We run gait training with people who can't lift the front of the foot after a stroke.
We need a powered ankle-foot orthosis for the right leg, used under supervision in research sessions.

1. Quantity: 20 a year.
2. It lifts the toes in swing, lowers them on the way down stairs, and lets the ankle move in stance. It must recognise these phases itself.
3. It gives 5.8 N m at the ankle in every swing and 11 N m in short peaks, after losses. With only the foot and shoe to move (1.5 kg, 60 mm ahead of the ankle axis), it reaches 140 degrees/s.
4. A spasm or stumble may put 16.7 N m on the ankle. Nothing may break.
5. Travel in use is 20 degrees toes up and 30 down. Even with a control fault, it must not force the ankle past 35 up or 50 down.
6. It is worn inside a size 42 shoe and adds at most 8 mm under the foot. The toes must still bend.
7. It fits ankle axes 75 to 95 mm above the shoe's floor and calves up to 105 mm wide.
8. On a standing wearer's leg it stays within 400 mm of height and 85 mm outward from the middle of the leg. Anything carried elsewhere hangs on a 40 mm belt, within 185 x 85 x 50 mm. Cables don't count.
9. Total mass: 1 kg.
10. It runs on 12 V for five hours per charge and takes our chargers' 5.5 x 2.1 mm plug. The trainer can cut the drive at once.
11. A helper puts it on and takes it off without tools.
12. We have a general prototype workshop, with suppliers for machining, casting, sheet metal, plastics, printing, heat treatment, textiles and electronics, but no composite lay-up.

## Design

**What the ankle asks of the drive**

1. *Three load cases.* Foot and shoe alone need 1.5 x 9.81 x 0.06 = 0.9 N m, so a stiff ankle sets the size, not the weight. I design for 5.8 N m at every step (fatigue), 11 N m in peaks (motor) and 16.7 N m now and then (strength).

2. *A bought smart servo with a 40:24 gear ratio.* The servo gives 8.4 N m and 45 rpm at 12 V, with its own reducer, driver and encoder. That is too little for the peaks. With the ratio of 1.67 the ankle gets 14.0 N m, or about 12.6 after a tenth is lost to friction, and 162 degrees/s unloaded.

**Getting the motor away from the ankle bone**

3. *The servo stands ahead of the shin, 88 mm from the ankle axis.* Outside the ankle, its 39 mm case would reach 52 + 39 = 91 mm from the leg's middle, past the 85 allowed. Meshed directly, its axis would lie 32 mm from the ankle's and its case would sit in the leg. At 88 mm, on a line rising 35 degrees, the case begins 52 mm ahead of the ankle axis.

4. *Two idlers bridge the distance.* A single pair at 88 mm would need wheels of 66 and 110 mm. The train of 40, 28, 28 and 24 teeth, module 1, has nothing over 42 mm and lies flat outside the side plate. The price is two more meshes of friction and play.

5. *Hardened steel gears, 5 mm wide.* The tooth force is 16.7 / 0.020 = 835 N. On the pinion that bends a tooth to about 835 / (5 x 1 x 0.34) = 490 MPa, so the gears are case-hardened 16MnCr5.

6. *Dry bushes in the idlers.* Both meshes push an idler the same way: 2 x 835 = 1,670 N. On an 8 x 6 mm bush that is 35 MPa on average. The teeth lie 1.65 mm off the bush's middle, so its outer end sees about 35 x (1 + 6 x 1.65 / 6) = 92 MPa, which a PTFE-lined bush bears at this slow, swinging motion.

**Holding a foot from one side**

7. *One crossed roller bearing, 20 x 36 x 8.* A second pivot inside the ankle could strike the other leg, so the outer joint takes the tilt alone. I estimate 1.75 kN on the bearing against its 3.1 kN rating, still to be tested.

8. *One bar carries bearing, idler pins and servo reaction.* The side plate's floor is only 2 mm thick. The idler bar, 6 mm of 7075, holds the bearing seat and both pin holes, bored in one set-up, so the gear centres hold. It runs on into a stay under two servo screws, which takes the pinion's reaction past the thin plate.

9. *Hard stops on the shaft.* Two arms of the shaft's flange meet a 5 mm steel pin at 30 degrees up and 45 down. At 16.7 N m the pin takes 16.7 / 0.0205 = 815 N, or 41 MPa in shear.

10. *Two pegs turn the foot.* They stand 28 mm apart, so each takes 16.7 / 0.028 = 596 N. Three rows of holes, 10 mm apart, set the ankle axis at 75, 85 or 95 mm.

**A sole thin enough for a shoe**

11. *A metal stirrup inside a printed shell.* A carbon laminate would suit, but there is no lay-up. Nylon alone is about 42 times less stiff than aluminium, so it would need 3.5 times the thickness, about 12 mm. Instead, 3.42 mm 7075-T6 sheet runs from the ankle down and under heel and ball. A 0.84 mm PA12 skin, a ribbed filler and a 2 mm foam insole complete the sole: 6.3 mm in all, 6.8 over the sensors.

12. *Wide bends.* Hard 7075 cracks over a sharp punch. Both bends have an inside radius of 21 mm, 6.1 thicknesses, and run across the grain.

13. *The metal stops behind the toes.* It tapers at 7 degrees from 104 mm ahead of the axis. Beyond 130 mm only skin and foam remain, and they bend.

**The shin side**

14. *A printed PA12 brace with a closed spar.* An open 2 mm nylon shell twists too easily. The outer wing and spine are therefore a hollow section, 9 mm deep low down and deeper in its outer corner, with 1.2 mm skins and 0.8 mm ribs.

15. *Aluminium inserts between brace and drive.* Four of them lie on a 22 mm square, so each takes about 16.7 / (4 x 0.0156) = 268 N. On 6.5 x 11 mm of nylon that is under 4 MPa, and the screws clamp metal on metal.

16. *A ratchet strap above, hook and loop below.* Both work by hand. The upper cuff is 123 mm wide inside, 119 between the strap posts' heads.

**Sensing, supply and wires**

17. *Battery and controller hang on the belt.* On the leg, the 300 g pack would swing with every step. The box has two belt loops, a power switch that cuts the drive, and the charging socket.

18. *Two force sensors and an inertial module.* Discs under heel and forefoot tell stance from swing; the module on the shin shows the leg's motion. The servo's encoder gives the ankle angle.

19. *Separate leads.* Four twisted pairs carry signals and the sensors' 5 V. A four-core 0.5 mm² lead carries the servo's power and bus. The foot's lead is tied 19 mm ahead of the ankle axis, so it moves little, and enters the drive through a grommet.

**Making twenty sets a year**

- Brace, foot shell, filler, covers, box and ladder strap: nylon powder printing, which needs no moulds and allows hollows with escape holes for powder.
- Side plate and idler bar: milled 7075.
- Shaft, adapter, inserts and cap: turned 7075, milled where needed.
- Gears: turned, hobbed and case-hardened. Idler pins: turned, hardened and ground.
- Stirrup, small plates and top bracket: cut from sheet; stirrup and bracket are also bent, and the stirrup's front end is milled to its taper.
- Pads, insole and other straps: cut from sheet or tape.
- Interface and controller boards: FR4, with bought parts soldered on.
- Bought: servo, bearing, bushes, buckle, battery, sensors, modules, connectors and screws.

**Putting it together**

1. Screw the servo into the side plate at mid-travel; fit top bracket and horn adapter.
2. Bond the bearing and press the stop pin into the idler bar. Set the bar on the plate with the idler pins as dowels, and tighten the stay first, since the front idler covers one of its screws.
3. Draw the pins out and put them back through the idlers and shims, then tighten the bar's other screws from the leg side. Fit the pinion. Pass the shaft through the bearing, then mesh and bond the output gear at neutral.
4. Set the inserts into the brace in epoxy, rivet on the lower straps and glue in the pads. Screw the drive to the inserts before the epoxy cures, so that the side plate is their jig.
5. Glue up the foot, peg it on the shaft at the wearer's height and clamp it.
6. Fit the interface board and leads, and check their slack over the full travel.
7. Fit the covers and the calf strap, then close the box and connect it.

For service, the covers unscrew, and a puller frees the bonded gears.

**Verdict against the brief**

- 20 a year: met; no piece needs a mould.
- Phase recognition, and lowering the toes on stairs: to be tested with the control software, which isn't part of the model.
- Free ankle in stance: to be tested. No clutch opens in stance, so the wearer turns the servo's 225:1 reducer. The torque this takes must be measured; if it hinders the step, the servo must drive along with the leg or a clutch must open.
- 11 N m: to be tested. On paper it is 12.6 N m after friction at 12 V, but less as the pack runs down, and the slipping clutch named below will cap it at its setting.
- 5.8 N m in every swing: to be tested. The torque is there, but the servo's heating over a session isn't known. Nor is fatigue: each swing puts about 390 x 5.8 / 16.7 = 135 MPa on the stay's lower hole, which must be cycled on the bench.
- 140 degrees/s: to be tested. With 0.1 N m more for the foot piece itself, it is 162 x (1 − 1.0 / 12.6) = 149 on paper at 12 V. Below 12 x (140 + 13) / 162 = 11.3 V it falls short, so the pack must hold that under load, or a converter must keep up the 12 V. That serves the peaks too, which need 12 x 11 / 12.6 = 10.5 V.
- 16.7 N m: missed on paper, and to be tested. I estimate 150 MPa in the stirrup, 390 at the stay's lower hole, and up to 35 in the brace's upper necks, where nylon breaks at 48. The servo's reducer then sees 16.7 / 1.67 = 10 N m, more than its 8.4 N m stall. A slipping clutch must go between servo and pinion, set above the peaks' 11 / (1.67 x 0.9) = 7.3 N m and below 8.4, with an angle sensor on the ankle, since slip misleads the encoder. That band is narrow, so the clutch's slip must be tried on the bench, new and worn. The necks must be thickened until they see no more than 48 / 2 = 24 MPa.
- Travel and stops: met, 30 up and 45 down, beyond the 20 and 30 of use and within the 35 and 50 allowed.
- Under the foot: 6.8 mm at most on the flat floor, but missed along the outer side, where the stirrup curls up. At 90 mm ahead of the axis its edge lifts the foam to 6.3 + 3.4 = 9.7 mm. That edge, and the shell's beside it, must be trimmed to rise at most 8 − 6.3 = 1.7 mm under the foot. The stirrup's narrow waist must be widened inward to make up, and its strength and stiffness worked out again. Shoe fit and toe bending: to be tested.
- Ankle heights and calf width: met, 75 to 95 mm and 119 mm for calves of 105.
- Leg envelope: met with the present drive, 355 mm high of the 400 at the tallest setting and 74 mm outward. The clutch and its sensor may add at most 85 − 74 = 11 mm outward.
- Belt unit: met with the present pack, 166 x 76 x 45 mm with loops, socket and cable post. With the 6 Ah pack its size must be worked out again, to stay within 185 x 85 x 50 mm.
- 1 kg: missed, about 1.15 kg estimated. Nylon and aluminium weigh more here than a laminate would. Question to the buyer: may the 1 kg leave out the pack on the belt? It weighs 300 g now. Built alike, the 6 Ah that five hours need would weigh 300 x 6 / 1.8 = 1,000 g and overfill the belt unit; in lithium cells of 200 Wh/kg it is about 6 x 12 / 200 = 0.36 kg, plus the case. The rest is 0.85 kg, before the changes named here.
- 12 V and charger plug: met, with a 12 V pack and a 5.5 x 2.1 mm socket.
- Drive cut-off: to be tested. The switch cuts the drive's supply, but it faces down when the box hangs from the belt, so the trainer's reach must be tried. The trainer must also hold a second switch, on a lead and in series with this one.
- Five hours: missed in steady walking. The pack allows 1.8 / 5 = 0.36 A on average; 5.8 N m at every step would shorten the time: it takes about 5.2 x 5.8 / 12.6 = 2.4 A, and swing fills some 40% of walking, so about 1 A on average, and the electronics take 0.1 A more. That is 5 x 1.1 = 5.5 Ah. The pack must grow to about 6 Ah, in denser cells, which costs mass and room; the current must be measured first.
- No tools: met, since both straps and the belt work by hand. Only resetting the ankle height takes a key.

Other weak spots: a hard knock can crease the bare toe skin or damage the free corner of the servo housing's 1.1 mm back wall. The covers are open underneath, so the drive isn't sealed. Before release that corner needs a rib, the toe skin a trial in the shoe, and the openings a splash guard.

The model that follows has none of these changes yet. I won't release it for anyone to wear until it has the clutch with its sensor, the thicker necks and the trainer's switch, and has held 16.7 N m on the bench.

design.py (build123d, millimetres) builds the pieces and their assembly, and ends with product, the parts list, where each made piece names the folder of its shop programs. Its other words: bodies: what moves as one, the first standing still; joins: how the copies of a body hold; joints: a tree, each at 0 in the pose drawn; lifted: off the floor for this move; stops: copies that meet at the end of a range; couples: gears, screws, belts and cables; cables: drawn only; order: each copy with the way it comes from, and how far; show: about six seconds of the product at work; stands: false if it is held, hung or bolted down; mounted: what a wall, door or bench holds; in_place: wound, tied or threaded where it sits; yearly: how many are made in a year; spec: the ratings, loads, sizes and flows of such a product; drives: what moves each axis; tools: tool points with their payload. Part 1 of 3:

FILE: design.py
"""Powered ankle-foot orthosis for a right leg: shin brace, foot piece, geared servo drive and control box."""

import math

from build123d import *


# ---- Skeleton. The drive is laid out on the side plate: u forward and v up from the ankle axis, h outward from the plate's leg side.
ANKLE_Z = 85
PLATE_Y = -50
ANKLE_RANGE = (-45, 30)
HEIGHT_PITCH = 10  # three ankle heights
MODULE, PRESSURE_ANGLE, BACKLASH = 1, 20, 0.06
OUTPUT_TEETH, IDLER_TEETH, PINION_TEETH = 40, 28, 24
TRAIN_ANGLE = 35
IDLER_AT = (MODULE * (OUTPUT_TEETH + IDLER_TEETH) / 2, MODULE * (OUTPUT_TEETH + 3 * IDLER_TEETH) / 2)
SERVO_AT = IDLER_AT[1] + MODULE * (IDLER_TEETH + PINION_TEETH) / 2
GEAR_H, GEAR_W, ROOT_R = 11, 5, 0.5
GEAR_TOP = GEAR_H + GEAR_W


def polar(r, angle):
    return r * math.cos(math.radians(angle)), r * math.sin(math.radians(angle))


def train(along, across=0):
    """u and v of a place along the line of the gear centres."""
    c, s = polar(1, TRAIN_ANGLE)
    return along * c - across * s, along * s + across * c


# ---- Screws: head diameter, head height, key or recess
PAN = {2: (4, 1.6, 2), 2.5: (5, 2.1, 2.8), 2.9: (5.5, 2.4, 3), 3: (5.6, 2.4, 3), 4: (8, 3.1, 4.4)}
SUNK = {2: (4.5, 1.24, 1.3), 2.5: (5.6, 1.55, 1.5), 3: (6.72, 1.86, 2), 4: (8.96, 2.48, 2.5)}
CLEAR = {2: 2.4, 2.5: 2.7, 3: 3.4, 4: 4.5}
LEAD_IN, RIVET_HOLE = 0.3, 3.1

# ---- Servo, Dynamixel MX-106R pattern: flange holes 34.6 x 22, horn M2.5 on a 22 circle
SERVO_U, SERVO_V = train(SERVO_AT)
SERVO_W, SERVO_L, SERVO_DEEP, SERVO_NOSE = 40.2, 65.1, 39, 13
SERVO_FACE_W, SERVO_FACE_L, SERVO_FACE_H, SERVO_CORNER = 29.4, 59, 3.5, 3.5
SERVO_HOLES = [(x, y) for x in (-17.3, 17.3) for y in (-4, 18, 40)]
SERVO_END_HOLES = [(x, 49.3) for x in (-11, 11)]
HOUSING_SCREW_AT = SERVO_HOLES[3]  # in the servo's far flange
SERVO_SOCKET = (34, -24)  # v and h of the bus socket in the front side
HORN_D, HORN_H, HORN_T, HORN_CIRCLE, HORN_SCREWS, HORN_PILOT = 28, 3.7, 2.5, 22, 8, 10

# ---- Side plate
PLATE_T, RIM_H, RIM_T = 2, 5.5, 1.5
PLATE_R, PLATE_STEP_V, PLATE_TOP_V, PLATE_FRONT_U = 24.4, 85, 110, 96.5
PLATE_SLOPE_U = (25, 50)
PLATE_CORNER_R, POCKET_R = 8, 3.5
LUG_AT, LUG_DEEP, LUG_H = (33, 83), 6.5, 3.2  # the cover's two lower screws
LEDGE_V, LEDGE_W = 99.5, 4.2  # the lands under the board's fasteners
WINDOW_PLAY = 0.4
WINDOW_TOP_V = 107  # the servo's window runs on between the lands, and lightens the plate under the board
GROMMET_AT, GROMMET_HOLE = (41, 83), 10  # the foot lead's plug, JST PHR-3, is 9 across its corners and passes through the hole
CLAMP_AT, CLAMP_SIZE, CLAMP_PITCH, CLAMP_T = (4, 62), 31, 22, 2.66
CLAMP_WINDOW_D = 21  # lightens the plate where the clamp plate doubles it
CLAMP_HOLES = [(CLAMP_AT[0] + i * CLAMP_PITCH / 2, CLAMP_AT[1] + j * CLAMP_PITCH / 2) for i in (-1, 1) for j in (-1, 1)]
# Four inserts, bonded through the brace, stand in the plate as fitted pegs; the screws clamp metal on metal
INSERT_D, INSERT_L, INSERT_HEAD, INSERT_PEG, INSERT_THREAD = 6.5, 11, (9, 1), (5, PLATE_T - 0.2), 8.5
INSERT_GAP, INSERT_BOSS_D = 0.15, 11.4

# ---- Ankle: a crossed roller bearing in the idler bar's boss; the side plate is its presser flange, and the gear's screw clamps its split inner ring
BEARING_BORE, BEARING_OD, BEARING_W, BEARING_PITCH, BEARING_ROLLER, BEARING_CHAMFER = 20, 36, 8, 27.7, 3, 0.4
BEARING_H, BEARING_LIP_D, BEARING_RECESS_D = 1.4, 31, BEARING_OD + 0.4
BEARING_TOP = BEARING_H + BEARING_W
SEAT_PLAY, SEAT_NIP = 0.02, 0.05  # retaining compound fills the play; the seat is sunk so much less than the measured ring is wide
BOSS_WALL, BOSS_TOP, BOSS_SCREWS, BOSS_THREAD = 4.8, GEAR_H - 0.3, 8, 5  # the boss nests in the round end of the plate's rim
BOSS_D = BEARING_OD + 2 * BOSS_WALL
BAR_W, BAR_L, BAR_TOP = 22, 68, 8
BAR_SCREWS = [(28.5, -7.5), (28.5, 7.5), (48, 0)]
STAY_HOLES = SERVO_HOLES[:2]  # the bar ends in a stay under two of the servo's rear screws, and takes the pinion's reaction past the thin plate
STAY_ROOT, STAY_ROOT_R, STAY_HALF, STAY_TIP_R, STAY_GAP = 64, 35, 2.2, 2, 0.5  # where it leaves the bar's edge, its tip, and its gap to the horn adapter
FLANGE_H, FLANGE_T, FLANGE_R, LOBE_U, LOBE_R, ARM_L = -5, 4.5, 12, 14, 4.5, 21
PEG_D, PEG_PLAY, PEG_L = 6.5, 0.04, 2.8  # two pegs round the flange's outer screws take the torque into the stirrup
SHOULDER_D, SHAFT_STUB_D, SHAFT_HEX, SHAFT_NECK, SHAFT_TOP, SHAFT_THREADS = 23, 14, 12, BEARING_TOP - 0.2, GEAR_TOP + 1.2, (7, 9)
HEX_PLAY, HEX_CHAMFER = 0.06, 0.6  # retaining compound fills the play of both hexagons
HUB_D, HUB_TOP, RECESS_D, RECESS_TOP, RECESS_R = 16, GEAR_TOP + 1.5, 33, GEAR_TOP - 1.5, 0.76
STOP_R, STOP_D, STOP_L, STOP_H, STOP_HOLE, STOP_PLAY = 23.5, 5, 10, -3, 4.98, 0.04  # a pin in the bar clocks it on the plate, and the flange's two arms stop on it
STOP_LEAD = math.degrees(math.acos((ARM_L ** 2 + STOP_R ** 2 - (LOBE_R + STOP_D / 2) ** 2) / (2 * ARM_L * STOP_R)))  # from an arm to the pin that it touches
STOP_ANGLE = ANKLE_RANGE[1] + STOP_LEAD
BOSS_HOLES = [polar((BEARING_OD + BOSS_WALL) / 2, STOP_ANGLE - TRAIN_ANGLE + 360 * (k + 0.5) / BOSS_SCREWS) for k in range(BOSS_SCREWS)]  # along and across the bar
CAP_D, CAP_T, HEAD_CHAMFER = 15, 2.5, 0.5
JOINT_PLATE_T, JOINT_PLATE_R, JOINT_LOBE_R = 3.04, 11, 6.5
ANKLE_PAD_T, ANKLE_PAD_SIZE, ANKLE_PAD_HOLE = 2, (46, 30), 9.5

BUSH_BORE, BUSH_OD, BUSH_L, BUSH_OVERSIZE, JOURNAL_PLAY = 8, 10, 6, 0.04, 0.03
SHIM_D, SHIM_T, END_PLAY = 14, 0.5, 0.1
IDLER_H, IDLER_HUB_D, IDLER_RECESS_D, BUSH_SUNK = BAR_TOP + SHIM_T + END_PLAY, 14, 13.5, 0.25  # the bush, 6 +-0.25 long, lies below both ends of the hub
IDLER_SEAT_H = IDLER_H + BUSH_L + 2 * BUSH_SUNK
IDLER_GROOVE_D, IDLER_GROOVE_TOP = 21, GEAR_H + 3
PIN_SHANK_D, PIN_PLAY, PIN_FOOT_H, PIN_THREAD, PIN_HEAD_D, PIN_HEAD_T, PIN_SLOT = 7, 0.03, 0.3, 5, 11.5, 1.6, (1.2, 0.8)
PIN_HEAD_H = IDLER_SEAT_H + END_PLAY

# ---- Horn adapter; its screws end inside the horn, clear of the servo's case
ADAPTER_H, ADAPTER_D, ADAPTER_T, ADAPTER_COLLAR_D, ADAPTER_HEX, ADAPTER_RECESS = HORN_H + HORN_T, 30, 2.8, 15, 10, 1.7
ADAPTER_STUB_D, ADAPTER_TOP, PINION_WASHER = 11.3, GEAR_TOP - 0.2, (4.3, 12, 1)

# ---- Covers and the bracket under their four top screws
COVER_WALL, COVER_GAP, COVER_H, COVER_EDGE_R, COVER_FRONT_U = 1, 0.4, 22, 3, 116
COVER_GROW = COVER_GAP + COVER_WALL
SEAM_H, HOUSING_H, HOUSING_BACK_T = -18, -45.5, 1.1
SKIRT_FROM, HOUSING_REAR_U, HOUSING_LOW_V = 86, 53, 36
COVER_RESTS = [(-PLATE_R, 8, 0), (-PLATE_R, 74, 0), (-13, PLATE_STEP_V, -90), (20, PLATE_STEP_V, -90)]  # u, v and heading of the ribs by which it rests on the plate's rim
NOTCH_W, NOTCH_V = 19, 89.4
LEAD_NOTCH_U, LEAD_NOTCH_D = 105, 5.2
BRACKET_T, BRACKET_W, BRACKET_BEND_R, BRACKET_CORNER_R, BRACKET_END_H, BRACKET_FOOT = 1.21, 31, 1.21, 2, -5, 46.2
BRACKET_HOLE = 3.2  # wide, so that the bracket can be set against the covers
TOP_SCREWS_U, TOP_SCREWS_H, CLINCH_HOLE = (-10, 10), (-11, -25), 4.2

# ---- Interface board and what it carries
PCB_T = 1.2
INTERFACE_U, INTERFACE_V, INTERFACE_CUT = (48, PLATE_FRONT_U), (71.2, 108), 4
INTERFACE_HOLES = [(SERVO_U + x, 104) for x in (-17, 17)]
JACK_W, JACK_L, JACK_H = 16, 18.6, 13.2  # shielded 8P8C modular socket
JACK_AT = (75, 108.5)  # the middle of its mouth
JACK_HOLES = [(3.25, 11.43, 8.13), (1.6, 15.54, 5.08)]  # pegs and shield tabs: diameter, distance apart and behind the mouth
PLUG_W, PLUG_T, PLUG_IN, PLUG_OUT, PLUG_Z = 11.7, 6.6, 14, 15, 1.8
IMU_SIZE, IMU_AT, IMU_PINS_X, PIN_PITCH = (15.6, 21), (55.8, 90), 6.4, 2.54
FOOT_SOCKET_AT = (INTERFACE_U[0], INTERFACE_V[0] + 4)
PH_PITCH, VH_PITCH = 2, 3.96  # JST PH and VH connectors
PH_BODY, VH_BODY = (7.6, 4.8), (10, 8.5)  # depth along the plug, thickness
VH_LATCH = (5, 10.5)  # width of the plug's latch lever, and its height over the board
HEADER_H = 2.5  # spacer of a 2.54 mm pin header
VH_HOLE, VH_REACH, VH_OFFSET = 1.7, 14.9, 0.55  # its pins lie behind the angled socket's mouth, and off the upright one's middle

BRACE_WALL, BRACE_Y = 2, 2
BEAM_DEEP, BEAM_SKIN, BEAM_EDGE, BEAM_MARGIN = 9, 1.2, 4, 1  # nylon twists, so the outer wing and the spine are a closed spar that runs out toward the upper cuff
BEAM_X, BEAM_RAMP, BEAM_PAST, HOLLOW_TOP_V = -19, 6, 7, 200  # it ramps up on the outer wing, and runs out so many degrees along the inner flank
BEAM_RIBS, BEAM_RIB_T = [(-24, 50, 180), (-2, 50, 180)], 0.8  # y and v of the ribs between its skins
ESCAPE_D, ESCAPE_HOLES = 4, [(-13, 186), (-13, 125), (-13, 72), (-28, 140), (6, 150), (6, 76)]  # y and v of the powder's ways through the inner skin
CUFF_ARCS = [(38, 28), (125, 20), (44, 42)]  # nose, flank and shoulder of the upper cuff: radius, angle
CORNER_ARCS, CORNER_FADE = [(38, 3), (400, 4.6)], 1.5  # nose and flank of the spar's outer skin, which stands off the shin in a fuller corner
UPPER_V, UPPER_FRONT, UPPER_REAR = (220, 260), 56, -20
LOWER_V, LOWER_FRONT, LOWER_REAR, LOWER_SCALE = (44, 88), 52, -33, 0.75
FLOW_V = (LOWER_V[1] + 3, UPPER_V[0] - 3)  # between these heights the one cuff's section flows into the other's
INNER_WING_X, INNER_WING_V, INSTEP_V = -9, (52, 90), 60
SPINE_EDGES = {  # outer and inner edge: the angle to the side from which each is seen, and its points
    -1: (20, [(24, 210), (18, 177), (10.5, 137), (0, 112), (-13, 96), (-34, LOWER_V[1])]),
    1: (45, [(4, 210), (-1, 177), (-6, 137), (-15, 109), (-25, 94), (-40, LOWER_V[1])])}
NECK_R = 9
SEAT_SIZE, SEAT_WALL, SEAT_RAMP = (34, 34), 2, 15  # the land under the side plate, and its run into the spar's corner
PAD_T, UPPER_PAD_W, LOWER_PAD_W, UPPER_PAD_ON, LOWER_PAD_ON = 3, 32, 22, (1, 18), (6.5, 13)  # degrees along the flank: start, length
WING_PAD, WING_PAD_HOLE = (12, 28), 6  # it stands higher than the heads of the strap's rivets
UPPER_HALF = sum(r * (polar(1, a + b)[1] - polar(1, a)[1]) for (r, b), a in zip(CUFF_ARCS, (0, CUFF_ARCS[0][1], 90 - CUFF_ARCS[2][1])))
LOWER_HALF = UPPER_HALF * LOWER_SCALE

# ---- Straps
STRAP_AT, STRAP_DROOP, STRAP_T, STRAP_W, STRAP_END_R = (-9, 240), 22, 1.5, 24, (11.5, 6)
STRAP_STEPS = [(16,), (53, 60), (32,)]  # from the screw: straight, bend, the buckle's seat
STRAP_HOLES, STRAP_HOLE_D = [22 + 14 * i for i in range(4)], 7
STRAP_SLOT_AT, STRAP_SLOT_Y, STRAP_SLOT = 43, 5.5, (6, 2.5)
BUCKLE_AT, BUCKLE_L, BUCKLE_W, BUCKLE_T, BUCKLE_RIVETS = 14, 38, 24, 1, (-8, 10)
LADDER_W, LADDER_T, LADDER_R, LADDER_LIFT, LADDER_TAIL = 18, 1.6, 51, 3, 112
LADDER_POINT = (10, 7)  # its tail tapers over this length to this width
TOOTH_PITCH, TOOTH_H, TOOTH_W, TOOTH_COUNT, PAWL_X = 3.6, 0.8, 13, 28, -11
POST_D, POST_HOLE, POST_L, POST_HEAD_D, STRAP_WASHER = 6, 6.2, 3.3, 11, (17, 1.5)
WEB_T, WEB_W, WEB_V, WEB_END, WEB_CORNER_R = 1.5, 38, 68, 8, 7
WEB_RIVETS_X, WEB_RIVETS_V = (-27, -1), (-8, 8)
HOOK_STEPS = [(9,), (30, 90), (22,)]  # the short half, with its hooks away from the leg
LOOP_R = 45
WEB_REAR_X = WEB_RIVETS_X[0] - HOOK_STEPS[0][0] - HOOK_STEPS[1][0]
LOOP_STEPS = [(WEB_RIVETS_X[1] - WEB_REAR_X + WEB_T - LOOP_R,), (LOOP_R, 90), (2 * (LOWER_HALF + WEB_T) - LOOP_R - HOOK_STEPS[1][0],),
              (HOOK_STEPS[1][0] + WEB_T, 70), (10,)]  # it laps 60 mm over the hook strap and ends in a tab

STIRRUP_T, STIRRUP_BEND_R, SKIN, BOND_GAP = 3.42, 21, 0.84, 0.2  # the hard sheet is bent over a radius punch and springs open to this radius
STIRRUP_OUT_R, SOLE_T = STIRRUP_BEND_R + STIRRUP_T, SKIN + STIRRUP_T
SHELL_T, SOLE_RISE, SOLE_FLARE = 1.3, 14, 20  # the sides leave the tread at so many degrees
TOE_X, TOE_Y, TOE_R = 169, (-43, 49), (18, 22)
SOLE_PLAN = [  # a point of the rim and the point of the flat tread that it rises from; the heel fits a shoe of size 42
    ((-49, 3), (-37, 2)), ((-42, -20), (-32, -13)), ((-25, -36), (-19, -22)), ((2, -38), (3, -23)), ((30, -38), (30, -23)),
    ((62, -38), (62, -23)), ((104, -40), (104, -35)), ((150, -45), (150, -42)), ((196, -38), (194, -35)), ((214, 2), (211, 2)),
    ((196, 43), (194, 40)), ((152, 51), (152, 48)), ((112, 47), (113, 43)), ((84, 40), (88, 29)), ((60, 33), (62, 15)),
    ((30, 32), (30, 18)), ((0, 32), (0, 25)), ((-25, 32), (-20, 25)), ((-43, 23), (-33, 16))]
HEEL_RIM = ((-20, 11), (20, 6))  # y and z: the rim falls toward the inner side, where the shoe's counter holds the heel
RAMP_X, TIP_X, TIP_T = 104, 128, 0.3  # rims, stirrup and floor run out in a ramp behind the ball, and the skin alone bends with the toes
RAMP_ANGLE = math.degrees(math.atan2(STIRRUP_T - TIP_T, TIP_X - RAMP_X))
RAMP_END_X = RAMP_X + STIRRUP_T / math.tan(math.radians(RAMP_ANGLE))
RIM_ROOT_Z = 22
UPRIGHT_X, UPRIGHT_TOP_V, UPRIGHT_CORNER_R, UPRIGHT_ROOT_R = (-21, 31), 21, (14, 8), 20
UPRIGHT_Y, KINK_V, UPRIGHT_LEAN = PLATE_Y - FLANGE_H, -26, 5  # below the ankle bone the upright leans in toward the heel
STIRRUP_TREAD = [(UPRIGHT_X[0], 12, 10), (2, 12, 10), (9, -9, 8), (76, -9, 30), (106, 13, 14), (TIP_X, 13, 6)]  # under heel and ball: x, y, radius
FILLER_DECK, FILLER_RIB, FILLER_BORDER, FILLER_PITCH = 0.8, 0.8, 0.9, 6  # a ribbed deck brings the shell level with the stirrup
FILLER_INSET, FILLER_END_X = 0.8, RAMP_X - 2
JACKET_TOP, BAND_X, BAND_T, BAND_FLARE = 69, (-8, 16), 1, (22, 7)  # the shell's skin runs up the upright, with a raised band that widens below this height by so much
WAVES_Z, WAVE_R, WAVE_H = (22, 35, 48), 14, 0.7
TIE_AT, TIE_HOLE = (19, UPRIGHT_TOP_V - 4.5), 3.5  # u and v of the hole for the foot lead's tie
SENSOR_D, SENSOR_T, SENSOR_TAIL = 18, 0.5, (16, 7)
SENSORS = [((-9, 1), -60), ((117, 2), 240)]  # place and heading of the tail: heel, forefoot; both lie wholly on the stirrup
WIRES_X, FLAT_LEAD_T, WIRE_D, FOOT_LEAD_D = 54, 0.3, 1.2, 2.5  # flat leads run from the sensors under the insole to the wires at the rim
INSOLE_T, INSOLE_OVER = 2, 3  # the foam stands out over the toe edge
INSOLE_CURL = [(UPRIGHT_X[0], 55), (UPRIGHT_X[1] - 20, 78), (45, 78), (RAMP_X - 2.5, 39)]  # x and angle: its outer edge curls up past the whole of the stirrup's rim
INSOLE_BEND_R, INSOLE_SLIT = 20, 1  # a slit frees each end of the curl

# ---- Control box: x across, y up, z from its back to its lid
BOX_AT, BOX_W, BOX_L, BOX_DEEP, BOX_WALL, BOX_R = (174, -62), 74, 138, 38, 1.2, 4
BOX_SEAM, BOX_SHADOW, BOX_LIP, BOX_REBATE = 19, 0.6, 2, (4.5, 0.4)
BOX_SCREWS, BOX_SCREW_Z = [(x, y) for x in (-26, 26) for y in (-50.5, 50.5)], 29.5
BELT_LOOPS_X, BELT_LOOP_Y, BELT_LOOP_W, BELT_LOOP_T, BELT_SLOT = (-22, 22), -28, 10, 2.2, (42, 5)  # on the back, for a 40 mm belt, from which it hangs with its plugs down
BATTERY_SIZE, BATTERY_Y, BATTERY_Z = (68, 89, 22), -1.5, 13.4
CRADLE_Y, CRADLE_X, CRADLE_PLAY = (-27, 27), 24, 0.3  # four ribs carry the pack clear of the processor module
BATTERY_PAD, BATTERY_PAD_T, END_PAD, END_PAD_T = (40, 70), 2, (60, 20), 3
BATTERY_ENDS = (BATTERY_Y - BATTERY_SIZE[1] / 2, BATTERY_Y + BATTERY_SIZE[1] / 2)
CONTROLLER_SIZE, CONTROLLER_Z, BOX_INSERT_L = (42, 132), 5.5, 4
CONTROLLER_HOLES = [(x, y) for x in (-17, 17) for y in (-37, 37)]
BOX_JACK_AT, BUS_SOCKET_AT, BATTERY_SOCKET_AT = (-9, 66.4), (10.5, 68.5), (-10, -58)
MCU_SIZE, MCU_AT, MCU_ROWS = (18, 33), (-6, -2), 15.24  # Pro Mini pattern
SERVICE_AT, SERVICE_TAB_W = (34.6, -60.5), 11  # the mouth of the socket for programming and settings, behind a window of the right wall
SWITCH_AT, SWITCH_CUT, SWITCH_DEEP, SWITCH_TABS = (11, 28.2), (19.4, 13), 12.5, (0, 7)
SWITCH_PADS = [(BUS_SOCKET_AT[0] + VH_PITCH / 2 + x, 47.3) for x in (-4.8, 0)]
SOUNDER_AT, SOUNDER_RIBS = (-3, -33), (1.5, 14, 1.2)  # under the board, over a rose of holes in the back; two ribs keep the belt off it
CHARGE_AT, CHARGE_HOLE, CHARGE_NUT, CHARGE_SOCKET_AT = (-60, 11), 8.3, (10, 2), (15.5, -59)  # y and z of the charging socket in the left wall, its hole and nut, and its socket on the board

# ---- Harness: four twisted pairs for the signals, and beside them the servo's four cores
PAIR_D, CORE_D, SERVO_LEAD_D = 2.3, 1.5, 4.7  # the servo's lead is 4 x 0.5 mm2 in a 0.5 sheath
INLINE_SIZE, INLINE_PITCH = (13, 5.5, 20), 3  # its two connectors, mated
BUNDLE = (2 * PAIR_D + 2 * CORE_D, 2 * PAIR_D)
TIE_POST_W, TIE_POST_T, TIE_POST_ROOT_T, TIE_POST_Y = 4 * PAIR_D, 2, 4.5, 27  # behind each modular plug the pairs are tied to a post of the housing

UP = (Align.CENTER, Align.CENTER, Align.MIN)
DOWN = (Align.CENTER, Align.CENTER, Align.MAX)


# ---- Sketch helpers
def rounded(corners):
    """A polygon of (x, y, radius) corners."""
    with BuildSketch(mode=Mode.PRIVATE) as shape:
        with BuildLine():
            Polyline(*[c[:2] for c in corners], close=True)
        make_face()
        for x, y, r in corners:
            if r:
                fillet(shape.vertices().sort_by_distance((x, y, 0))[0], r)
    face = shape.sketch.face()
    return face if face.normal_at().Z > 0 else -face


def hexagon(across_flats, corner=ROOT_R):
    with BuildSketch(mode=Mode.PRIVATE) as shape:
        RegularPolygon(across_flats / 2, 6, major_radius=False)
        if corner:
            fillet(shape.vertices(), corner)
    return shape.sketch


def walk(steps, distance, inward=0):
    """x, y and heading at a distance along a path of straights (length,) and left bends (radius, angle) that starts along x."""
    x = y = heading = 0
    for k, step in enumerate(steps):
        length = step[0] if len(step) == 1 else step[0] * math.radians(step[1])
        run = distance if k == len(steps) - 1 else min(distance, length)
        if len(step) == 1:
            dx, dy = polar(run, heading)
        else:
            turn = math.degrees(run / step[0])
            dx, dy = polar(2 * step[0] * math.sin(math.radians(turn / 2)), heading + turn / 2)
            heading += turn
        x, y, distance = x + dx, y + dy, distance - run
    dx, dy = polar(inward, heading + 90)
    return x + dx, y + dy, heading


def marks(steps):
    """The distances at which the steps of a path begin, and its length."""
    out = [0]
    for step in steps:
        out.append(out[-1] + (step[0] if len(step) == 1 else step[0] * math.radians(step[1])))
    return out


def band(steps, thick, outside=0):
    """The section of a strip that lies inside a path."""
    at = marks(steps)
    with BuildSketch(mode=Mode.PRIVATE) as section:
        with BuildLine():
            for inward in (outside, thick):
                for step, a, b in zip(steps, at, at[1:]):
                    p, m, q = (walk(steps, s, inward)[:2] for s in (a, (a + b) / 2, b))
                    Line(p, q) if len(step) == 1 else ThreePointArc(p, m, q)
            for s in (0, at[-1]):
                Line(walk(steps, s, outside)[:2], walk(steps, s, thick)[:2])
        make_face()
    return section.sketch


def lead(steps, length):
    """The same path with its first straight begun earlier."""
    return [(steps[0][0] + length,), *steps[1:]]


def on_band(steps, distance):
    """The plane on a strip's outer face at a distance along it: x along the strip, z into it."""
    x, z, heading = walk(steps, distance)
    c, s = polar(1, heading)
    return Plane((x, 0, z), x_dir=(c, 0, s), z_dir=(-s, 0, c))


def gear_outline(teeth):
    """Involute teeth, the first one on the x axis."""
    r, alpha = MODULE * teeth / 2, math.radians(PRESSURE_ANGLE)
    base, root, tip = r * math.cos(alpha), r - 1.25 * MODULE, r + MODULE
    involute = lambda a: math.tan(a) - a
    half = lambda q: math.degrees((math.pi * MODULE / 2 - BACKLASH) / (2 * r) + involute(alpha) - involute(math.acos(min(base / q, 1))))
    start = root + 0.45 * MODULE
    flank = [(q, half(q)) for q in (start + (tip - start) * i / 4 for i in range(5))]
    foot = min(half(start) + math.degrees(0.33 * MODULE / root), 0.95 * 180 / teeth)
    with BuildSketch(mode=Mode.PRIVATE) as outline:
        with BuildLine():
            for k in range(teeth):
                a, pitch = 360 * k / teeth, 360 / teeth
                for side in (-1, 1):
                    Spline(*[polar(q, a + side * h) for q, h in flank])
                    RadiusArc(polar(root, a + side * foot), polar(start, a + side * half(start)), -side * 0.5 * MODULE)
                ThreePointArc(polar(tip, a - half(tip)), polar(tip, a), polar(tip, a + half(tip)))
                ThreePointArc(polar(root, a + foot), polar(root, a + pitch / 2), polar(root, a + pitch - foot))
        make_face()
    return outline.sketch


def lobed(middle, lobes):
    """A disc with round-ended arms (distance, angle, radius), blended into it."""
    with BuildSketch(mode=Mode.PRIVATE) as outline:
        Circle(middle)
        for distance, angle, r in lobes:
            with Locations(polar(distance / 2, angle)):
                SlotCenterToCenter(distance, 2 * r, rotation=angle)
        roots = [v for v in outline.vertices() if abs(math.hypot(v.X, v.Y) - middle) < 0.01]
        fillet(roots, POCKET_R)
    return outline.sketch


def low_edge(u, r):
    """v of the drive's sloping lower edge, r from the line of the gears."""
    c, s = polar(1, TRAIN_ANGLE)
    return (u * s - r) / c


def side_outline(grow, front, corner):
    """The outline of the drive, grown from the side plate's."""
    r, shift = PLATE_R + grow, grow * math.tan(math.radians(22.5))
    return rounded([(-r, low_edge(-r, r), r), (front, low_edge(front, r), corner), (front, PLATE_TOP_V + grow, corner),
                    (PLATE_SLOPE_U[1] - shift, PLATE_TOP_V + grow, corner), (PLATE_SLOPE_U[0] - shift, PLATE_STEP_V + grow, 6 - grow),
                    (-r, PLATE_STEP_V + grow, PLATE_CORNER_R + grow)])


def plate_pocket():
    r, front, top = PLATE_R - RIM_T, PLATE_FRONT_U - RIM_T, PLATE_TOP_V - RIM_T
    slope = PLATE_SLOPE_U[0] + RIM_T * math.tan(math.radians(22.5)), PLATE_STEP_V - RIM_T
    rear, fore = INTERFACE_HOLES[0][0] + LEDGE_W, INTERFACE_HOLES[1][0] - LEDGE_W
    lugs = [(*train(at + s, -depth), radius) for at in LUG_AT for s, depth, radius in
            ((-7, r, POCKET_R), (-3.5, PLATE_R - LUG_DEEP, 2), (3.5, PLATE_R - LUG_DEEP, 2), (7, r, POCKET_R))]
    return rounded([(-r, low_edge(-r, r), r), *lugs, (front, low_edge(front, r), POCKET_R), (front, LEDGE_V, POCKET_R), (fore, LEDGE_V, 2),
                    (fore, top, POCKET_R), (rear, top, POCKET_R), (rear, LEDGE_V, 2), (slope[0] + LEDGE_V - slope[1], LEDGE_V, POCKET_R),
                    (*slope, 6 + RIM_T), (-r, slope[1], PLATE_CORNER_R - RIM_T)])


def plate_window():
    half, low, high = SERVO_FACE_W / 2 + WINDOW_PLAY, SERVO_V - HORN_D / 2 - WINDOW_PLAY, SERVO_V - SERVO_NOSE + SERVO_FACE_L + WINDOW_PLAY
    bay = INTERFACE_HOLES[1][0] - SERVO_U - LEDGE_W - WINDOW_PLAY
    side = [(half, low), (half, high), (bay, high + half - bay), (bay, WINDOW_TOP_V)]
    return rounded([(SERVO_U + k * x, y, POCKET_R) for k in (1, -1) for x, y in side[::k]])


def lug_plane(at, out=0):
    """On the plate's lower edge at one of the cover's screws, z outward."""
    return Plane((*train(at, -PLATE_R - out), LUG_H), x_dir=(0, 0, 1), z_dir=(*train(0, -1), 0))


def top_plane(u, h, v=PLATE_TOP_V + COVER_GROW):
    """On top of the drive, z upward."""
    return Plane((u, v, h), x_dir=(1, 0, 0), z_dir=(0, 1, 0))


# ---- Drive
def plate_outline():
    return side_outline(0, PLATE_FRONT_U, 3)


def make_side_plate():
    with BuildPart() as plate:
        extrude(plate_outline(), RIM_H)
        with BuildSketch(Plane.XY.offset(PLATE_T)):
            add(plate_pocket())
        extrude(amount=RIM_H, mode=Mode.SUBTRACT)
        with BuildSketch():
            add(plate_window())
            Circle(BEARING_LIP_D / 2)
            with Locations(polar(STOP_R, STOP_ANGLE)):
                Circle((STOP_D + STOP_PLAY) / 2)
            with Locations(*[train(at) for at in IDLER_AT]):
                Circle(PIN_SHANK_D / 2)
            with Locations(*[train(*p) for p in BAR_SCREWS]):
                Circle(CLEAR[3] / 2)
            with Locations(*CLAMP_HOLES):
                Circle(INSERT_PEG[0] / 2)
            with Locations(CLAMP_AT):
                Circle(CLAMP_WINDOW_D / 2)
            with Locations(*[(SERVO_U + x, SERVO_V + y) for x, y in SERVO_HOLES]):
                Circle(CLEAR[2.5] / 2)
            with Locations(*INTERFACE_HOLES):
                Circle(3 / 2)
            with Locations(GROMMET_AT):
                Circle(GROMMET_HOLE / 2)
        extrude(amount=RIM_H, mode=Mode.SUBTRACT)
        with Locations((0, 0, BEARING_H)):  # its floor presses on the bearing's outer ring
            Cylinder(BEARING_RECESS_D / 2, RIM_H, align=UP, mode=Mode.SUBTRACT)
        with Locations(*[Plane(train(*p), z_dir=(0, 0, -1)) for p in BOSS_HOLES]):
            CounterSinkHole(CLEAR[2] / 2, SUNK[2][0] / 2, PLATE_T, 90)
        with Locations(*[lug_plane(at) for at in LUG_AT]):
            Cylinder(2 / 2, LUG_DEEP + 1, align=DOWN, mode=Mode.SUBTRACT)
    return plate.part


def on_bar(x, y):
    """Along and across the bar, of a place on the servo's face."""
    c, s = polar(1, TRAIN_ANGLE)
    return SERVO_AT + x * c + y * s, y * c - x * s


def bar_outline():
    (x, y), (c, s), half, r = STAY_HOLES[-1], polar(1, TRAIN_ANGLE), BAR_W / 2, POCKET_R + 0.5
    front, rear, top = x + STAY_HALF, x - STAY_HALF, y + STAY_HALF
    knee = (BAR_L - SERVO_AT - front * c) / s  # the stay's front edge meets the bar's end
    with BuildSketch(mode=Mode.PRIVATE) as outline:
        Circle(BOSS_D / 2)
        add(rounded([(0, -half, 0), (BAR_L, -half, r), (*on_bar(front, knee), r), (*on_bar(front, top), STAY_TIP_R), (*on_bar(rear, top), STAY_TIP_R),
                     (STAY_ROOT, half, STAY_ROOT_R), (0, half, 0)]))
        fillet([v for v in outline.vertices() if abs(abs(v.Y) - half) < 0.01 and v.X < BOSS_D / 2], r)
        with Locations((SERVO_AT, 0)):
            Circle(ADAPTER_D / 2 + STAY_GAP, mode=Mode.SUBTRACT)
    return outline.sketch


def make_idler_bar():
    r, floor = (BEARING_OD + SEAT_PLAY) / 2, BEARING_TOP - SEAT_NIP
    with BuildPart() as bar:
        with BuildSketch(Plane.XY.offset(PLATE_T)):
            add(bar_outline())
        extrude(amount=BAR_TOP - PLATE_T)
        with Locations((0, 0, PLATE_T)):
            Cylinder(BOSS_D / 2, BOSS_TOP - PLATE_T, align=UP)
        with BuildSketch(Plane.XZ):  # seat of the crossed roller bearing, 36 H7
            Polygon((0, PLATE_T), (r + LEAD_IN, PLATE_T), (r, PLATE_T + LEAD_IN), (r, floor), (BEARING_LIP_D / 2, floor),
                    (BEARING_LIP_D / 2, BOSS_TOP), (0, BOSS_TOP), align=None)
        revolve(axis=Axis.Z, mode=Mode.SUBTRACT)
        with Locations(*[(*p, PLATE_T) for p in BOSS_HOLES]):
            Hole(1.6 / 2)
            Cylinder(2 / 2, BOSS_THREAD, align=UP, mode=Mode.SUBTRACT)
        with Locations(*[(at, 0, BAR_TOP) for at in IDLER_AT]):
            Hole(PIN_SHANK_D / 2)
        with Locations(*[(*p, BAR_TOP) for p in BAR_SCREWS]):
            Hole(3 / 2)
        with Locations(*[(*on_bar(*p), BAR_TOP) for p in STAY_HOLES]):
            Hole(CLEAR[2.5] / 2)
        with Locations((*polar(STOP_R, STOP_ANGLE - TRAIN_ANGLE), BAR_TOP)):
            Hole(STOP_HOLE / 2)
    return bar.part


def flange_outline():
    return lobed(FLANGE_R, [(ARM_L, 0, LOBE_R), (ARM_L, STOP_ANGLE + STOP_LEAD - ANKLE_RANGE[0], LOBE_R), (LOBE_U, 180, LOBE_R)])


def make_ankle_shaft():
    r, stub, land = BEARING_BORE / 2, SHAFT_STUB_D / 2, FLANGE_H + FLANGE_T
    with BuildPart() as shaft:
        with BuildSketch(Plane.XY.offset(FLANGE_H)):
            add(flange_outline())
        extrude(amount=FLANGE_T)
        with BuildSketch(Plane.XZ):  # journal for the crossed roller bearing, 20 h5
            Polygon((0, land), (SHOULDER_D / 2, land), (SHOULDER_D / 2, BEARING_H), (r, BEARING_H), (r, SHAFT_NECK - LEAD_IN), (r - LEAD_IN, SHAFT_NECK),
                    (stub, SHAFT_NECK), (stub, SHAFT_TOP - HEX_CHAMFER), (stub - HEX_CHAMFER, SHAFT_TOP), (0, SHAFT_TOP), align=None)
        revolve(axis=Axis.Z)
        with BuildSketch(Plane.XY.offset(SHAFT_NECK)):  # the hexagon that drives
            Circle(BEARING_BORE)
            add(hexagon(SHAFT_HEX - HEX_PLAY), mode=Mode.SUBTRACT)
        extrude(amount=SHAFT_TOP, mode=Mode.SUBTRACT)
        Hole(3.3 / 2)
        with Locations((0, 0, FLANGE_H)):
            Cylinder(4 / 2, SHAFT_THREADS[0], align=UP, mode=Mode.SUBTRACT)
        with Locations((0, 0, SHAFT_TOP)):
            Cylinder(4 / 2, SHAFT_THREADS[1], align=DOWN, mode=Mode.SUBTRACT)
        with Locations((-LOBE_U, 0, FLANGE_H), (LOBE_U, 0, FLANGE_H)):
            Cylinder((PEG_D - PEG_PLAY) / 2, PEG_L, align=DOWN)
        chamfer(shaft.edges().group_by(Axis.Z)[0], LEAD_IN)
        with Locations((-LOBE_U, 0), (LOBE_U, 0)):
            Hole(4 / 2)
    return shaft.part


def make_output_gear():
    with BuildPart() as gear:
        with BuildSketch(Plane.XY.offset(GEAR_H)):
            add(gear_outline(OUTPUT_TEETH))
        extrude(amount=GEAR_W)
        with Locations((0, 0, RECESS_TOP)):  # lightened from the back
            Cylinder(RECESS_D / 2, GEAR_W, align=DOWN, mode=Mode.SUBTRACT)
        with Locations((0, 0, BEARING_TOP)):
            Cylinder(SHOULDER_D / 2, GEAR_TOP - BEARING_TOP, align=UP)
        fillet(gear.edges().filter_by_position(Axis.Z, RECESS_TOP - 0.1, RECESS_TOP + 0.1).filter_by(GeomType.CIRCLE), RECESS_R)
        with Locations((0, 0, GEAR_TOP)):
            Cylinder(HUB_D / 2, HUB_TOP - GEAR_TOP, align=UP)
        with BuildSketch():
            add(hexagon(SHAFT_HEX))
        extrude(amount=HUB_TOP, mode=Mode.SUBTRACT)
    return gear.part


def make_gear_cap():
    with BuildPart() as cap:
        Cylinder(CAP_D / 2, CAP_T, align=UP)
        chamfer(cap.edges().group_by(Axis.Z)[-1], HEAD_CHAMFER)
        with Locations((0, 0, CAP_T)):
            CounterSinkHole(CLEAR[4] / 2, SUNK[4][0] / 2, counter_sink_angle=90)
    return cap.part


def make_idler():
    r, seat = BUSH_OD / 2, IDLER_SEAT_H
    with BuildPart() as gear:
        with BuildSketch(Plane.XY.offset(GEAR_H)):
            add(gear_outline(IDLER_TEETH))
        extrude(amount=GEAR_W)
        with Locations((0, 0, IDLER_GROOVE_TOP)):  # lightened from the back
            Cylinder(IDLER_GROOVE_D / 2, GEAR_W, align=DOWN, mode=Mode.SUBTRACT)
        with Locations((0, 0, IDLER_H)):
            Cylinder(IDLER_HUB_D / 2, IDLER_GROOVE_TOP - IDLER_H, align=UP)
        fillet(gear.edges().filter_by_position(Axis.Z, IDLER_GROOVE_TOP - 0.1, IDLER_GROOVE_TOP + 0.1).filter_by(GeomType.CIRCLE), RECESS_R)
        with BuildSketch(Plane.XZ):  # press seat of a wrapped bush, 10 H7, and the recess for the pin's head
            Polygon((0, IDLER_H), (r, IDLER_H), (r, seat - LEAD_IN), (r + LEAD_IN, seat), (IDLER_RECESS_D / 2, seat), (IDLER_RECESS_D / 2, GEAR_TOP), (0, GEAR_TOP), align=None)
            fillet(vertices().sort_by_distance((IDLER_RECESS_D / 2, seat, 0))[0], ROOT_R)
        revolve(axis=Axis.Z, mode=Mode.SUBTRACT)
    return gear.part


def make_idler_pin():
    shank, journal, head, top = (PIN_SHANK_D - PIN_PLAY) / 2, (BUSH_BORE - JOURNAL_PLAY) / 2, PIN_HEAD_D / 2, PIN_HEAD_H + PIN_HEAD_T
    with BuildPart() as pin:
        with BuildSketch(Plane.XZ):  # the bush runs on the journal, 8 f7, whose shoulder is drawn down on the idler bar
            Polygon((0, PIN_FOOT_H), (shank - LEAD_IN, PIN_FOOT_H), (shank, PIN_FOOT_H + LEAD_IN), (shank, BAR_TOP), (journal, BAR_TOP), (journal, PIN_HEAD_H),
                    (head, PIN_HEAD_H), (head, top - HEAD_CHAMFER), (head - HEAD_CHAMFER, top), (0, top), align=None)
        revolve(axis=Axis.Z)
        with Locations((0, 0, PIN_FOOT_H)):
            Cylinder(3 / 2, PIN_THREAD, align=UP, mode=Mode.SUBTRACT)
            Cylinder(2.5 / 2, PIN_THREAD + 1, align=UP, mode=Mode.SUBTRACT)
        with Locations((0, 0, top)):
            Box(2 * PIN_HEAD_D, *PIN_SLOT, align=DOWN, mode=Mode.SUBTRACT)
    return pin.part


def make_pinion():
    with BuildPart() as gear:
        with BuildSketch(Plane.XY.offset(GEAR_H)):
            add(gear_outline(PINION_TEETH))
            add(hexagon(ADAPTER_HEX), mode=Mode.SUBTRACT)
        extrude(amount=GEAR_W)
    return gear.part


def make_horn_adapter():
    face, stub = ADAPTER_H + ADAPTER_T, ADAPTER_STUB_D / 2
    with BuildPart() as adapter:
        with BuildSketch(Plane.XZ):
            Polygon((0, ADAPTER_H), (ADAPTER_D / 2, ADAPTER_H), (ADAPTER_D / 2, face), (ADAPTER_COLLAR_D / 2, face), (ADAPTER_COLLAR_D / 2, GEAR_H),
                    (stub, GEAR_H), (stub, ADAPTER_TOP - HEX_CHAMFER), (stub - HEX_CHAMFER, ADAPTER_TOP), (0, ADAPTER_TOP), align=None)
        revolve(axis=Axis.Z)
        with BuildSketch(Plane.XY.offset(GEAR_H)):
            Circle(ADAPTER_COLLAR_D)
            add(hexagon(ADAPTER_HEX - HEX_PLAY, 0), mode=Mode.SUBTRACT)
        extrude(amount=GEAR_W, mode=Mode.SUBTRACT)
        with Locations((0, 0, ADAPTER_H)):  # centres on the horn's pilot
            Cylinder(HORN_PILOT / 2, ADAPTER_RECESS, align=UP, mode=Mode.SUBTRACT)
        Hole(4 / 2)
        with Locations((0, 0, face)), PolarLocations(HORN_CIRCLE / 2, HORN_SCREWS):
            CounterSinkHole(CLEAR[2.5] / 2, SUNK[2.5][0] / 2, ADAPTER_T, 90)
    return adapter.part

def clamp_outline():
    with BuildSketch(mode=Mode.PRIVATE) as outline:
        RectangleRounded(CLAMP_SIZE, CLAMP_SIZE, 2)
    return outline.sketch


def make_clamp_plate():
    with BuildPart() as plate:
        extrude(clamp_outline(), CLAMP_T)
        with Locations((0, 0, CLAMP_T)), GridLocations(CLAMP_PITCH, CLAMP_PITCH, 2, 2):
            CounterSinkHole(CLEAR[3] / 2, SUNK[3][0] / 2, counter_sink_angle=90)
    return plate.part


def make_brace_insert():
    """Its shoulder, on z = 0, bears on the side plate's leg side."""
    r, peg, head, tip = INSERT_D / 2, (INSERT_PEG[0] - PEG_PLAY) / 2, INSERT_HEAD[0] / 2, INSERT_PEG[1]
    with BuildPart() as insert:
        with BuildSketch(Plane.XZ):
            Polygon((0, -INSERT_L - INSERT_HEAD[1]), (head, -INSERT_L - INSERT_HEAD[1]), (head, -INSERT_L), (r, -INSERT_L), (r, 0), (peg, 0),
                    (peg, tip - LEAD_IN), (peg - LEAD_IN, tip), (0, tip), align=None)
        revolve(axis=Axis.Z)
        Hole(2.5 / 2)
        with Locations((0, 0, tip)):
            Cylinder(3 / 2, INSERT_THREAD, align=DOWN, mode=Mode.SUBTRACT)
    return insert.part


def joint_outline():
    return lobed(JOINT_PLATE_R, [(LOBE_U + 0.5, 0, JOINT_LOBE_R), (LOBE_U + 0.5, 180, JOINT_LOBE_R)])


def make_joint_plate():
    with BuildPart() as plate:
        extrude(joint_outline(), JOINT_PLATE_T)
        with Locations((0, 0, JOINT_PLATE_T)), GridLocations(LOBE_U, 0, 3, 1):
            CounterSinkHole(CLEAR[4] / 2, SUNK[4][0] / 2, counter_sink_angle=90)
    return plate.part


def ankle_pad_outline():
    with BuildSketch(mode=Mode.PRIVATE) as outline:
        SlotOverall(*ANKLE_PAD_SIZE)
        with GridLocations(LOBE_U, 0, 3, 1):
            Circle(ANKLE_PAD_HOLE / 2, mode=Mode.SUBTRACT)
    return outline.sketch


def make_ankle_pad():
    with BuildPart() as pad:
        extrude(ankle_pad_outline(), ANKLE_PAD_T)
    return pad.part


BRACKET_OUT_R = BRACKET_BEND_R + BRACKET_T
BRACKET_RISE = PLATE_TOP_V + COVER_GAP - SERVO_V - BRACKET_FOOT
BRACKET_H = -SERVO_DEEP - BRACKET_T
BRACKET_STEPS = [(BRACKET_RISE - BRACKET_OUT_R,), (BRACKET_OUT_R, 90), (BRACKET_END_H - BRACKET_H - BRACKET_OUT_R,)]
BRACKET_HOLES = [(y - BRACKET_FOOT, x) for x, y in SERVO_END_HOLES]
BRACKET_NUTS = [(BRACKET_RISE, u, h - BRACKET_H) for u in TOP_SCREWS_U for h in TOP_SCREWS_H]


def make_top_bracket():
    with BuildPart() as bracket:
        with BuildSketch(Plane.XZ):
            add(band(BRACKET_STEPS, BRACKET_T))
        extrude(amount=BRACKET_W / 2, both=True)
        fillet(bracket.edges().filter_by(Axis.Z).group_by(Axis.X)[0] + bracket.edges().filter_by(Axis.X).group_by(Axis.Z)[-1], BRACKET_CORNER_R)
        with Locations(*BRACKET_HOLES):
            Hole(BRACKET_HOLE / 2, BRACKET_T)
        with Locations(*[Plane(p, z_dir=(1, 0, 0)) for p in BRACKET_NUTS]):
            Hole(CLINCH_HOLE / 2, BRACKET_T)
    return bracket.part


def tie_post(root):
    """In the frame of a modular socket: it rises from the wall behind the plug, and a bead at its end keeps the tie on."""
    y, thick = TIE_POST_Y, TIE_POST_T
    with BuildPart(mode=Mode.PRIVATE) as post:
        with BuildSketch(Plane.YZ):
            add(rounded([(root, 0, 0), (root, -TIE_POST_ROOT_T, 0), (y - 10, -thick, 10), (y + 1.3, -thick, 0), (y + 1.3, -thick - 1, 0), (y + 3.5, -thick - 1, 1), (y + 3.5, 0, 1)]))
        extrude(amount=TIE_POST_W / 2, both=True)
    return post.part


def make_side_cover():
    top = PLATE_TOP_V + COVER_GROW
    with BuildPart() as cover:
        with BuildSketch(Plane.XY.offset(SEAM_H)):
            add(side_outline(COVER_GROW, COVER_FRONT_U, COVER_EDGE_R + 0.5))
        extrude(amount=COVER_H - SEAM_H)
        fillet(cover.edges().group_by(Axis.Z)[-1], COVER_EDGE_R)
        with BuildPart(mode=Mode.SUBTRACT) as room:
            with BuildSketch(Plane.XY.offset(SEAM_H)):
                add(side_outline(COVER_GAP, COVER_FRONT_U - COVER_WALL, COVER_EDGE_R + 0.5 - COVER_WALL))
            extrude(amount=COVER_H - COVER_WALL - SEAM_H)
            fillet(room.edges().group_by(Axis.Z)[-1], COVER_EDGE_R - COVER_WALL)
        with BuildSketch():  # the skirt is deep only round the servo
            Polygon((-40, -50), train(SKIRT_FROM, -50), train(SKIRT_FROM, 0), (HOUSING_REAR_U, top - 20), (HOUSING_REAR_U, top + 5), (-40, top + 5), align=None)
        extrude(amount=SEAM_H, mode=Mode.SUBTRACT)
        with Locations((JACK_AT[0], NOTCH_V, RIM_H + PCB_T)):  # window of the modular socket
            Box(NOTCH_W, 30, COVER_H, align=(Align.CENTER, Align.MIN, Align.MIN), mode=Mode.SUBTRACT)
        add(Pos(*JACK_AT, RIM_H + PCB_T) * tie_post(top - JACK_AT[1] - COVER_WALL / 2))
        with Locations(*[Pos(u, v, RIM_H) * Rot(0, 0, turn) for u, v, turn in COVER_RESTS]):
            Box(2 * COVER_WALL, COVER_WALL, COVER_H - COVER_EDGE_R + 1 - RIM_H, align=UP)
        with Locations(*[lug_plane(at) for at in LUG_AT]):
            Cylinder(2.2, COVER_GAP + 0.5, align=UP)
            Hole(CLEAR[2] / 2, 2 * COVER_GROW)
        with Locations(*[top_plane(SERVO_U + u, TOP_SCREWS_H[0]) for u in TOP_SCREWS_U]):
            Hole(2.9 / 2, COVER_GROW)
        with Locations(top_plane(LEAD_NOTCH_U, SEAM_H)):
            Hole(LEAD_NOTCH_D / 2, COVER_GROW)
    return cover.part


def housing_outline(inset, rear, low):
    r, front, top, corner = PLATE_R + COVER_GROW - inset, COVER_FRONT_U - inset, PLATE_TOP_V + COVER_GROW - inset, max(COVER_EDGE_R + 0.5 - inset, 0.5)
    start = (low * polar(1, TRAIN_ANGLE)[0] + r) / polar(1, TRAIN_ANGLE)[1]
    return rounded([(rear, low, 0), (start, low, 0), (front, low_edge(front, r), corner), (front, top, corner), (rear, top, 0)])


def make_servo_housing():
    lip = COVER_WALL + 0.25
    with BuildPart() as housing:
        with BuildSketch(Plane.XY.offset(HOUSING_H)):
            add(housing_outline(0, 0, 0))
        extrude(amount=SEAM_H - HOUSING_H)
        fillet(housing.edges().group_by(Axis.Z)[0], COVER_EDGE_R)
        with BuildPart(mode=Mode.SUBTRACT) as room:
            with BuildSketch(Plane.XY.offset(HOUSING_H + HOUSING_BACK_T)):
                add(housing_outline(COVER_WALL, -5, -5))
            extrude(amount=-HOUSING_H)
            fillet(room.edges().group_by(Axis.Z)[0], COVER_EDGE_R - COVER_WALL)
        with BuildSketch():  # open toward the shin and the instep
            Polygon((-10, -10), (COVER_FRONT_U, -10), (COVER_FRONT_U, HOUSING_LOW_V), (HOUSING_REAR_U, HOUSING_LOW_V), (HOUSING_REAR_U, 130), (-10, 130), align=None)
        extrude(amount=HOUSING_H, mode=Mode.SUBTRACT)
        with BuildSketch(Plane.XZ.offset(-(PLATE_TOP_V - 6))):  # a lip inside the front wall locates the side cover
            inner = COVER_FRONT_U - COVER_WALL
            Polygon((inner + 0.5, SEAM_H - 4), (inner + 0.5, SEAM_H), (COVER_FRONT_U - lip, SEAM_H), (COVER_FRONT_U - lip, SEAM_H + 2),
                    (COVER_FRONT_U - lip - 0.3, SEAM_H + 2.5), (inner - 1.5, SEAM_H + 2.5), (inner - 1.5, SEAM_H - 2), align=None)
        extrude(amount=46)
        with Locations((SERVO_U + HOUSING_SCREW_AT[0], SERVO_V + HOUSING_SCREW_AT[1], -SERVO_DEEP)):  # a land on the servo's flange
            with Locations((1.2, 0, 0)):
                Box(7.2, 9, -HOUSING_H - SERVO_DEEP - 0.5, align=DOWN)
            Hole(CLEAR[2.5] / 2)
        with Locations(*[top_plane(SERVO_U + u, TOP_SCREWS_H[1]) for u in TOP_SCREWS_U]):
            Hole(2.9 / 2, COVER_GROW)
        with Locations(top_plane(LEAD_NOTCH_U, SEAM_H)):
            Hole(LEAD_NOTCH_D / 2, COVER_GROW)
    return housing.part


def interface_outline():
    (u0, u1), (v0, v1) = INTERFACE_U, INTERFACE_V
    return [(u0, v0), (u1, v0), (u1, v1), (u0 + INTERFACE_CUT, v1), (u0, v1 - INTERFACE_CUT)]


def jack_holes(x, y):
    with BuildSketch(mode=Mode.PRIVATE) as holes:
        for d, apart, behind in JACK_HOLES:
            with Locations((x, y - behind)), GridLocations(apart, 0, 2, 1):
                Circle(d / 2)
    return holes.sketch


def make_interface_board():
    with BuildPart() as board:
        with BuildSketch():
            Polygon(*interface_outline(), align=None)
            with Locations(*INTERFACE_HOLES):
                Circle(3.2 / 2, mode=Mode.SUBTRACT)
            add(jack_holes(*JACK_AT), mode=Mode.SUBTRACT)
        extrude(amount=PCB_T)
    return board.part


# ---- Shin brace and straps
def cuff_steps(scale, full=0):
    """Half a cuff, from the crest of the shin; full, from 0 to 1, fills out its corner."""
    arcs = []
    for (r, a), (corner_r, corner_a) in zip(CUFF_ARCS, CORNER_ARCS):
        angle = a + (corner_a - a) * full
        arcs.append(((r * a + (corner_r * corner_a - r * a) * full) / angle, angle))
    across, _, heading = walk(arcs, marks(arcs)[-1])
    arcs.append(((UPPER_HALF - across) / (1 - polar(1, heading)[1]), 90 - heading))
    return [(r * scale, a) for r, a in arcs]


def flow(v):
    return min(max((v - FLOW_V[0]) / (FLOW_V[1] - FLOW_V[0]), 0), 1)


def cuff_path(v, corner=True):
    """The brace's outer face at a height, from the outer wing's end round the shin, and the plane where it starts: the lower cuff's flows into the upper cuff's."""
    t = flow(v) ** 2 * (3 - 2 * flow(v))
    scale, front = LOWER_SCALE + (1 - LOWER_SCALE) * t, LOWER_FRONT + (UPPER_FRONT - LOWER_FRONT) * t
    halves = cuff_steps(scale, (1 - t) ** CORNER_FADE if corner else 0), cuff_steps(scale)
    outer, inner = ([*half, (front - walk(half, marks(half)[-1])[1] - LOWER_REAR + 2,)] for half in halves)
    return [*outer[:0:-1], (outer[0][0], outer[0][1] + inner[0][1]), *inner[1:]], Plane((LOWER_REAR - 2, BRACE_Y - UPPER_HALF * scale, v))


def cuff_section(v, inner=BRACE_WALL, outer=0, corner=True):
    steps, start = cuff_path(v, corner)
    return start * band(steps, inner, outer).face()


def beam_section(v, hollow):
    """Across the spar, or across its hollow: the outer skin takes the full corner, and the inner skin follows the shin."""
    (outer, start), (inner, _), inset = cuff_path(v), cuff_path(v, False), BEAM_SKIN if hollow else 0
    out_at, in_at, deep = marks(outer), marks(inner), BEAM_DEEP - (BEAM_DEEP - BRACE_WALL + 0.5) * flow(v) ** 3
    begin, end = BEAM_X - LOWER_REAR + 2 + 2.5 * inset, out_at[4] + outer[4][0] * math.radians(BEAM_PAST) - 4.5 * inset
    faces = [(outer, BEAM_SKIN if hollow else BEAM_SKIN / 2, [begin, *out_at[1:5], end]),
             (inner, max(deep - inset, 2 * inset), [begin + BEAM_RAMP - 1.5 * inset, *in_at[1:4], (in_at[3] + in_at[4]) / 2])]
    with BuildSketch(mode=Mode.PRIVATE) as section:
        with BuildLine():
            for steps, inward, places in faces:
                for step, a, b in zip(steps, places, places[1:]):
                    p, m, q = (walk(steps, s, inward)[:2] for s in (a, (a + b) / 2, b))
                    Line(p, q) if len(step) == 1 else ThreePointArc(p, m, q)
            for k in (0, -1):
                Line(*[walk(steps, places[k], inward)[:2] for steps, inward, places in faces])
        make_face()
    return start * section.face()


def up_the_shin(section, top=UPPER_V[1]):
    with BuildPart(mode=Mode.PRIVATE) as wall:
        extrude(section(LOWER_V[0]), FLOW_V[0] - LOWER_V[0], dir=(0, 0, 1))
        loft([section(FLOW_V[0] + (min(top, FLOW_V[1]) - FLOW_V[0]) * i / 6) for i in range(7)])
        if top > FLOW_V[1]:
            extrude(section(top).moved(Pos(0, 0, FLOW_V[1] - top)), top - FLOW_V[1], dir=(0, 0, 1))
    return wall.part


def brace_blank(inset=0):
    """What the brace's edges leave standing: the ends of the cuffs, the arch over the instep and the windows beside the spine."""
    (low, waist), (neck, top), tangents = LOWER_V, UPPER_V, ((-0.14, -1), (-1, -0.03))
    with BuildPart(mode=Mode.PRIVATE) as blank:
        with BuildSketch(Plane.XZ):
            add(rounded([(LOWER_REAR, low + inset, 8), (26 - 0.4 * inset, low + inset, 10), (40 - 0.4 * inset, INSTEP_V + inset, 10), (70, INSTEP_V + inset, 0), (70, top, 0),
                         (UPPER_REAR, top, 7), (UPPER_REAR, neck, 7), (0, neck, 0), (0, waist + 20, 0), (-20, waist + 20, 0), (-20, waist, 0), (LOWER_REAR, waist, 6)]))
        extrude(amount=70, both=True)
        for side, (angle, line) in SPINE_EDGES.items():
            (c, s), edge = polar(1, angle), Edge.make_spline([Vector(p) for p in line], tangents=[Vector(t) for t in tangents])
            points = [Vector(p) + edge.tangent_at(Vector(p)).rotate(Axis.Z, 90) * inset for p in line]
            with BuildSketch(Plane((0, BRACE_Y, 0), x_dir=(c, -side * s, 0), z_dir=(-side * s, -c, 0))):
                with BuildLine():
                    Spline(*points, tangents=tangents)
                    TangentArc(points[0], (points[0].X - NECK_R, neck), tangent=-Vector(tangents[0]))
                    Polyline((points[0].X - NECK_R, neck), (-100, neck), (-100, points[-1].Y), points[-1])
                make_face()
            extrude(amount=120, dir=(s, side * c, 0), mode=Mode.SUBTRACT)
    return blank.part
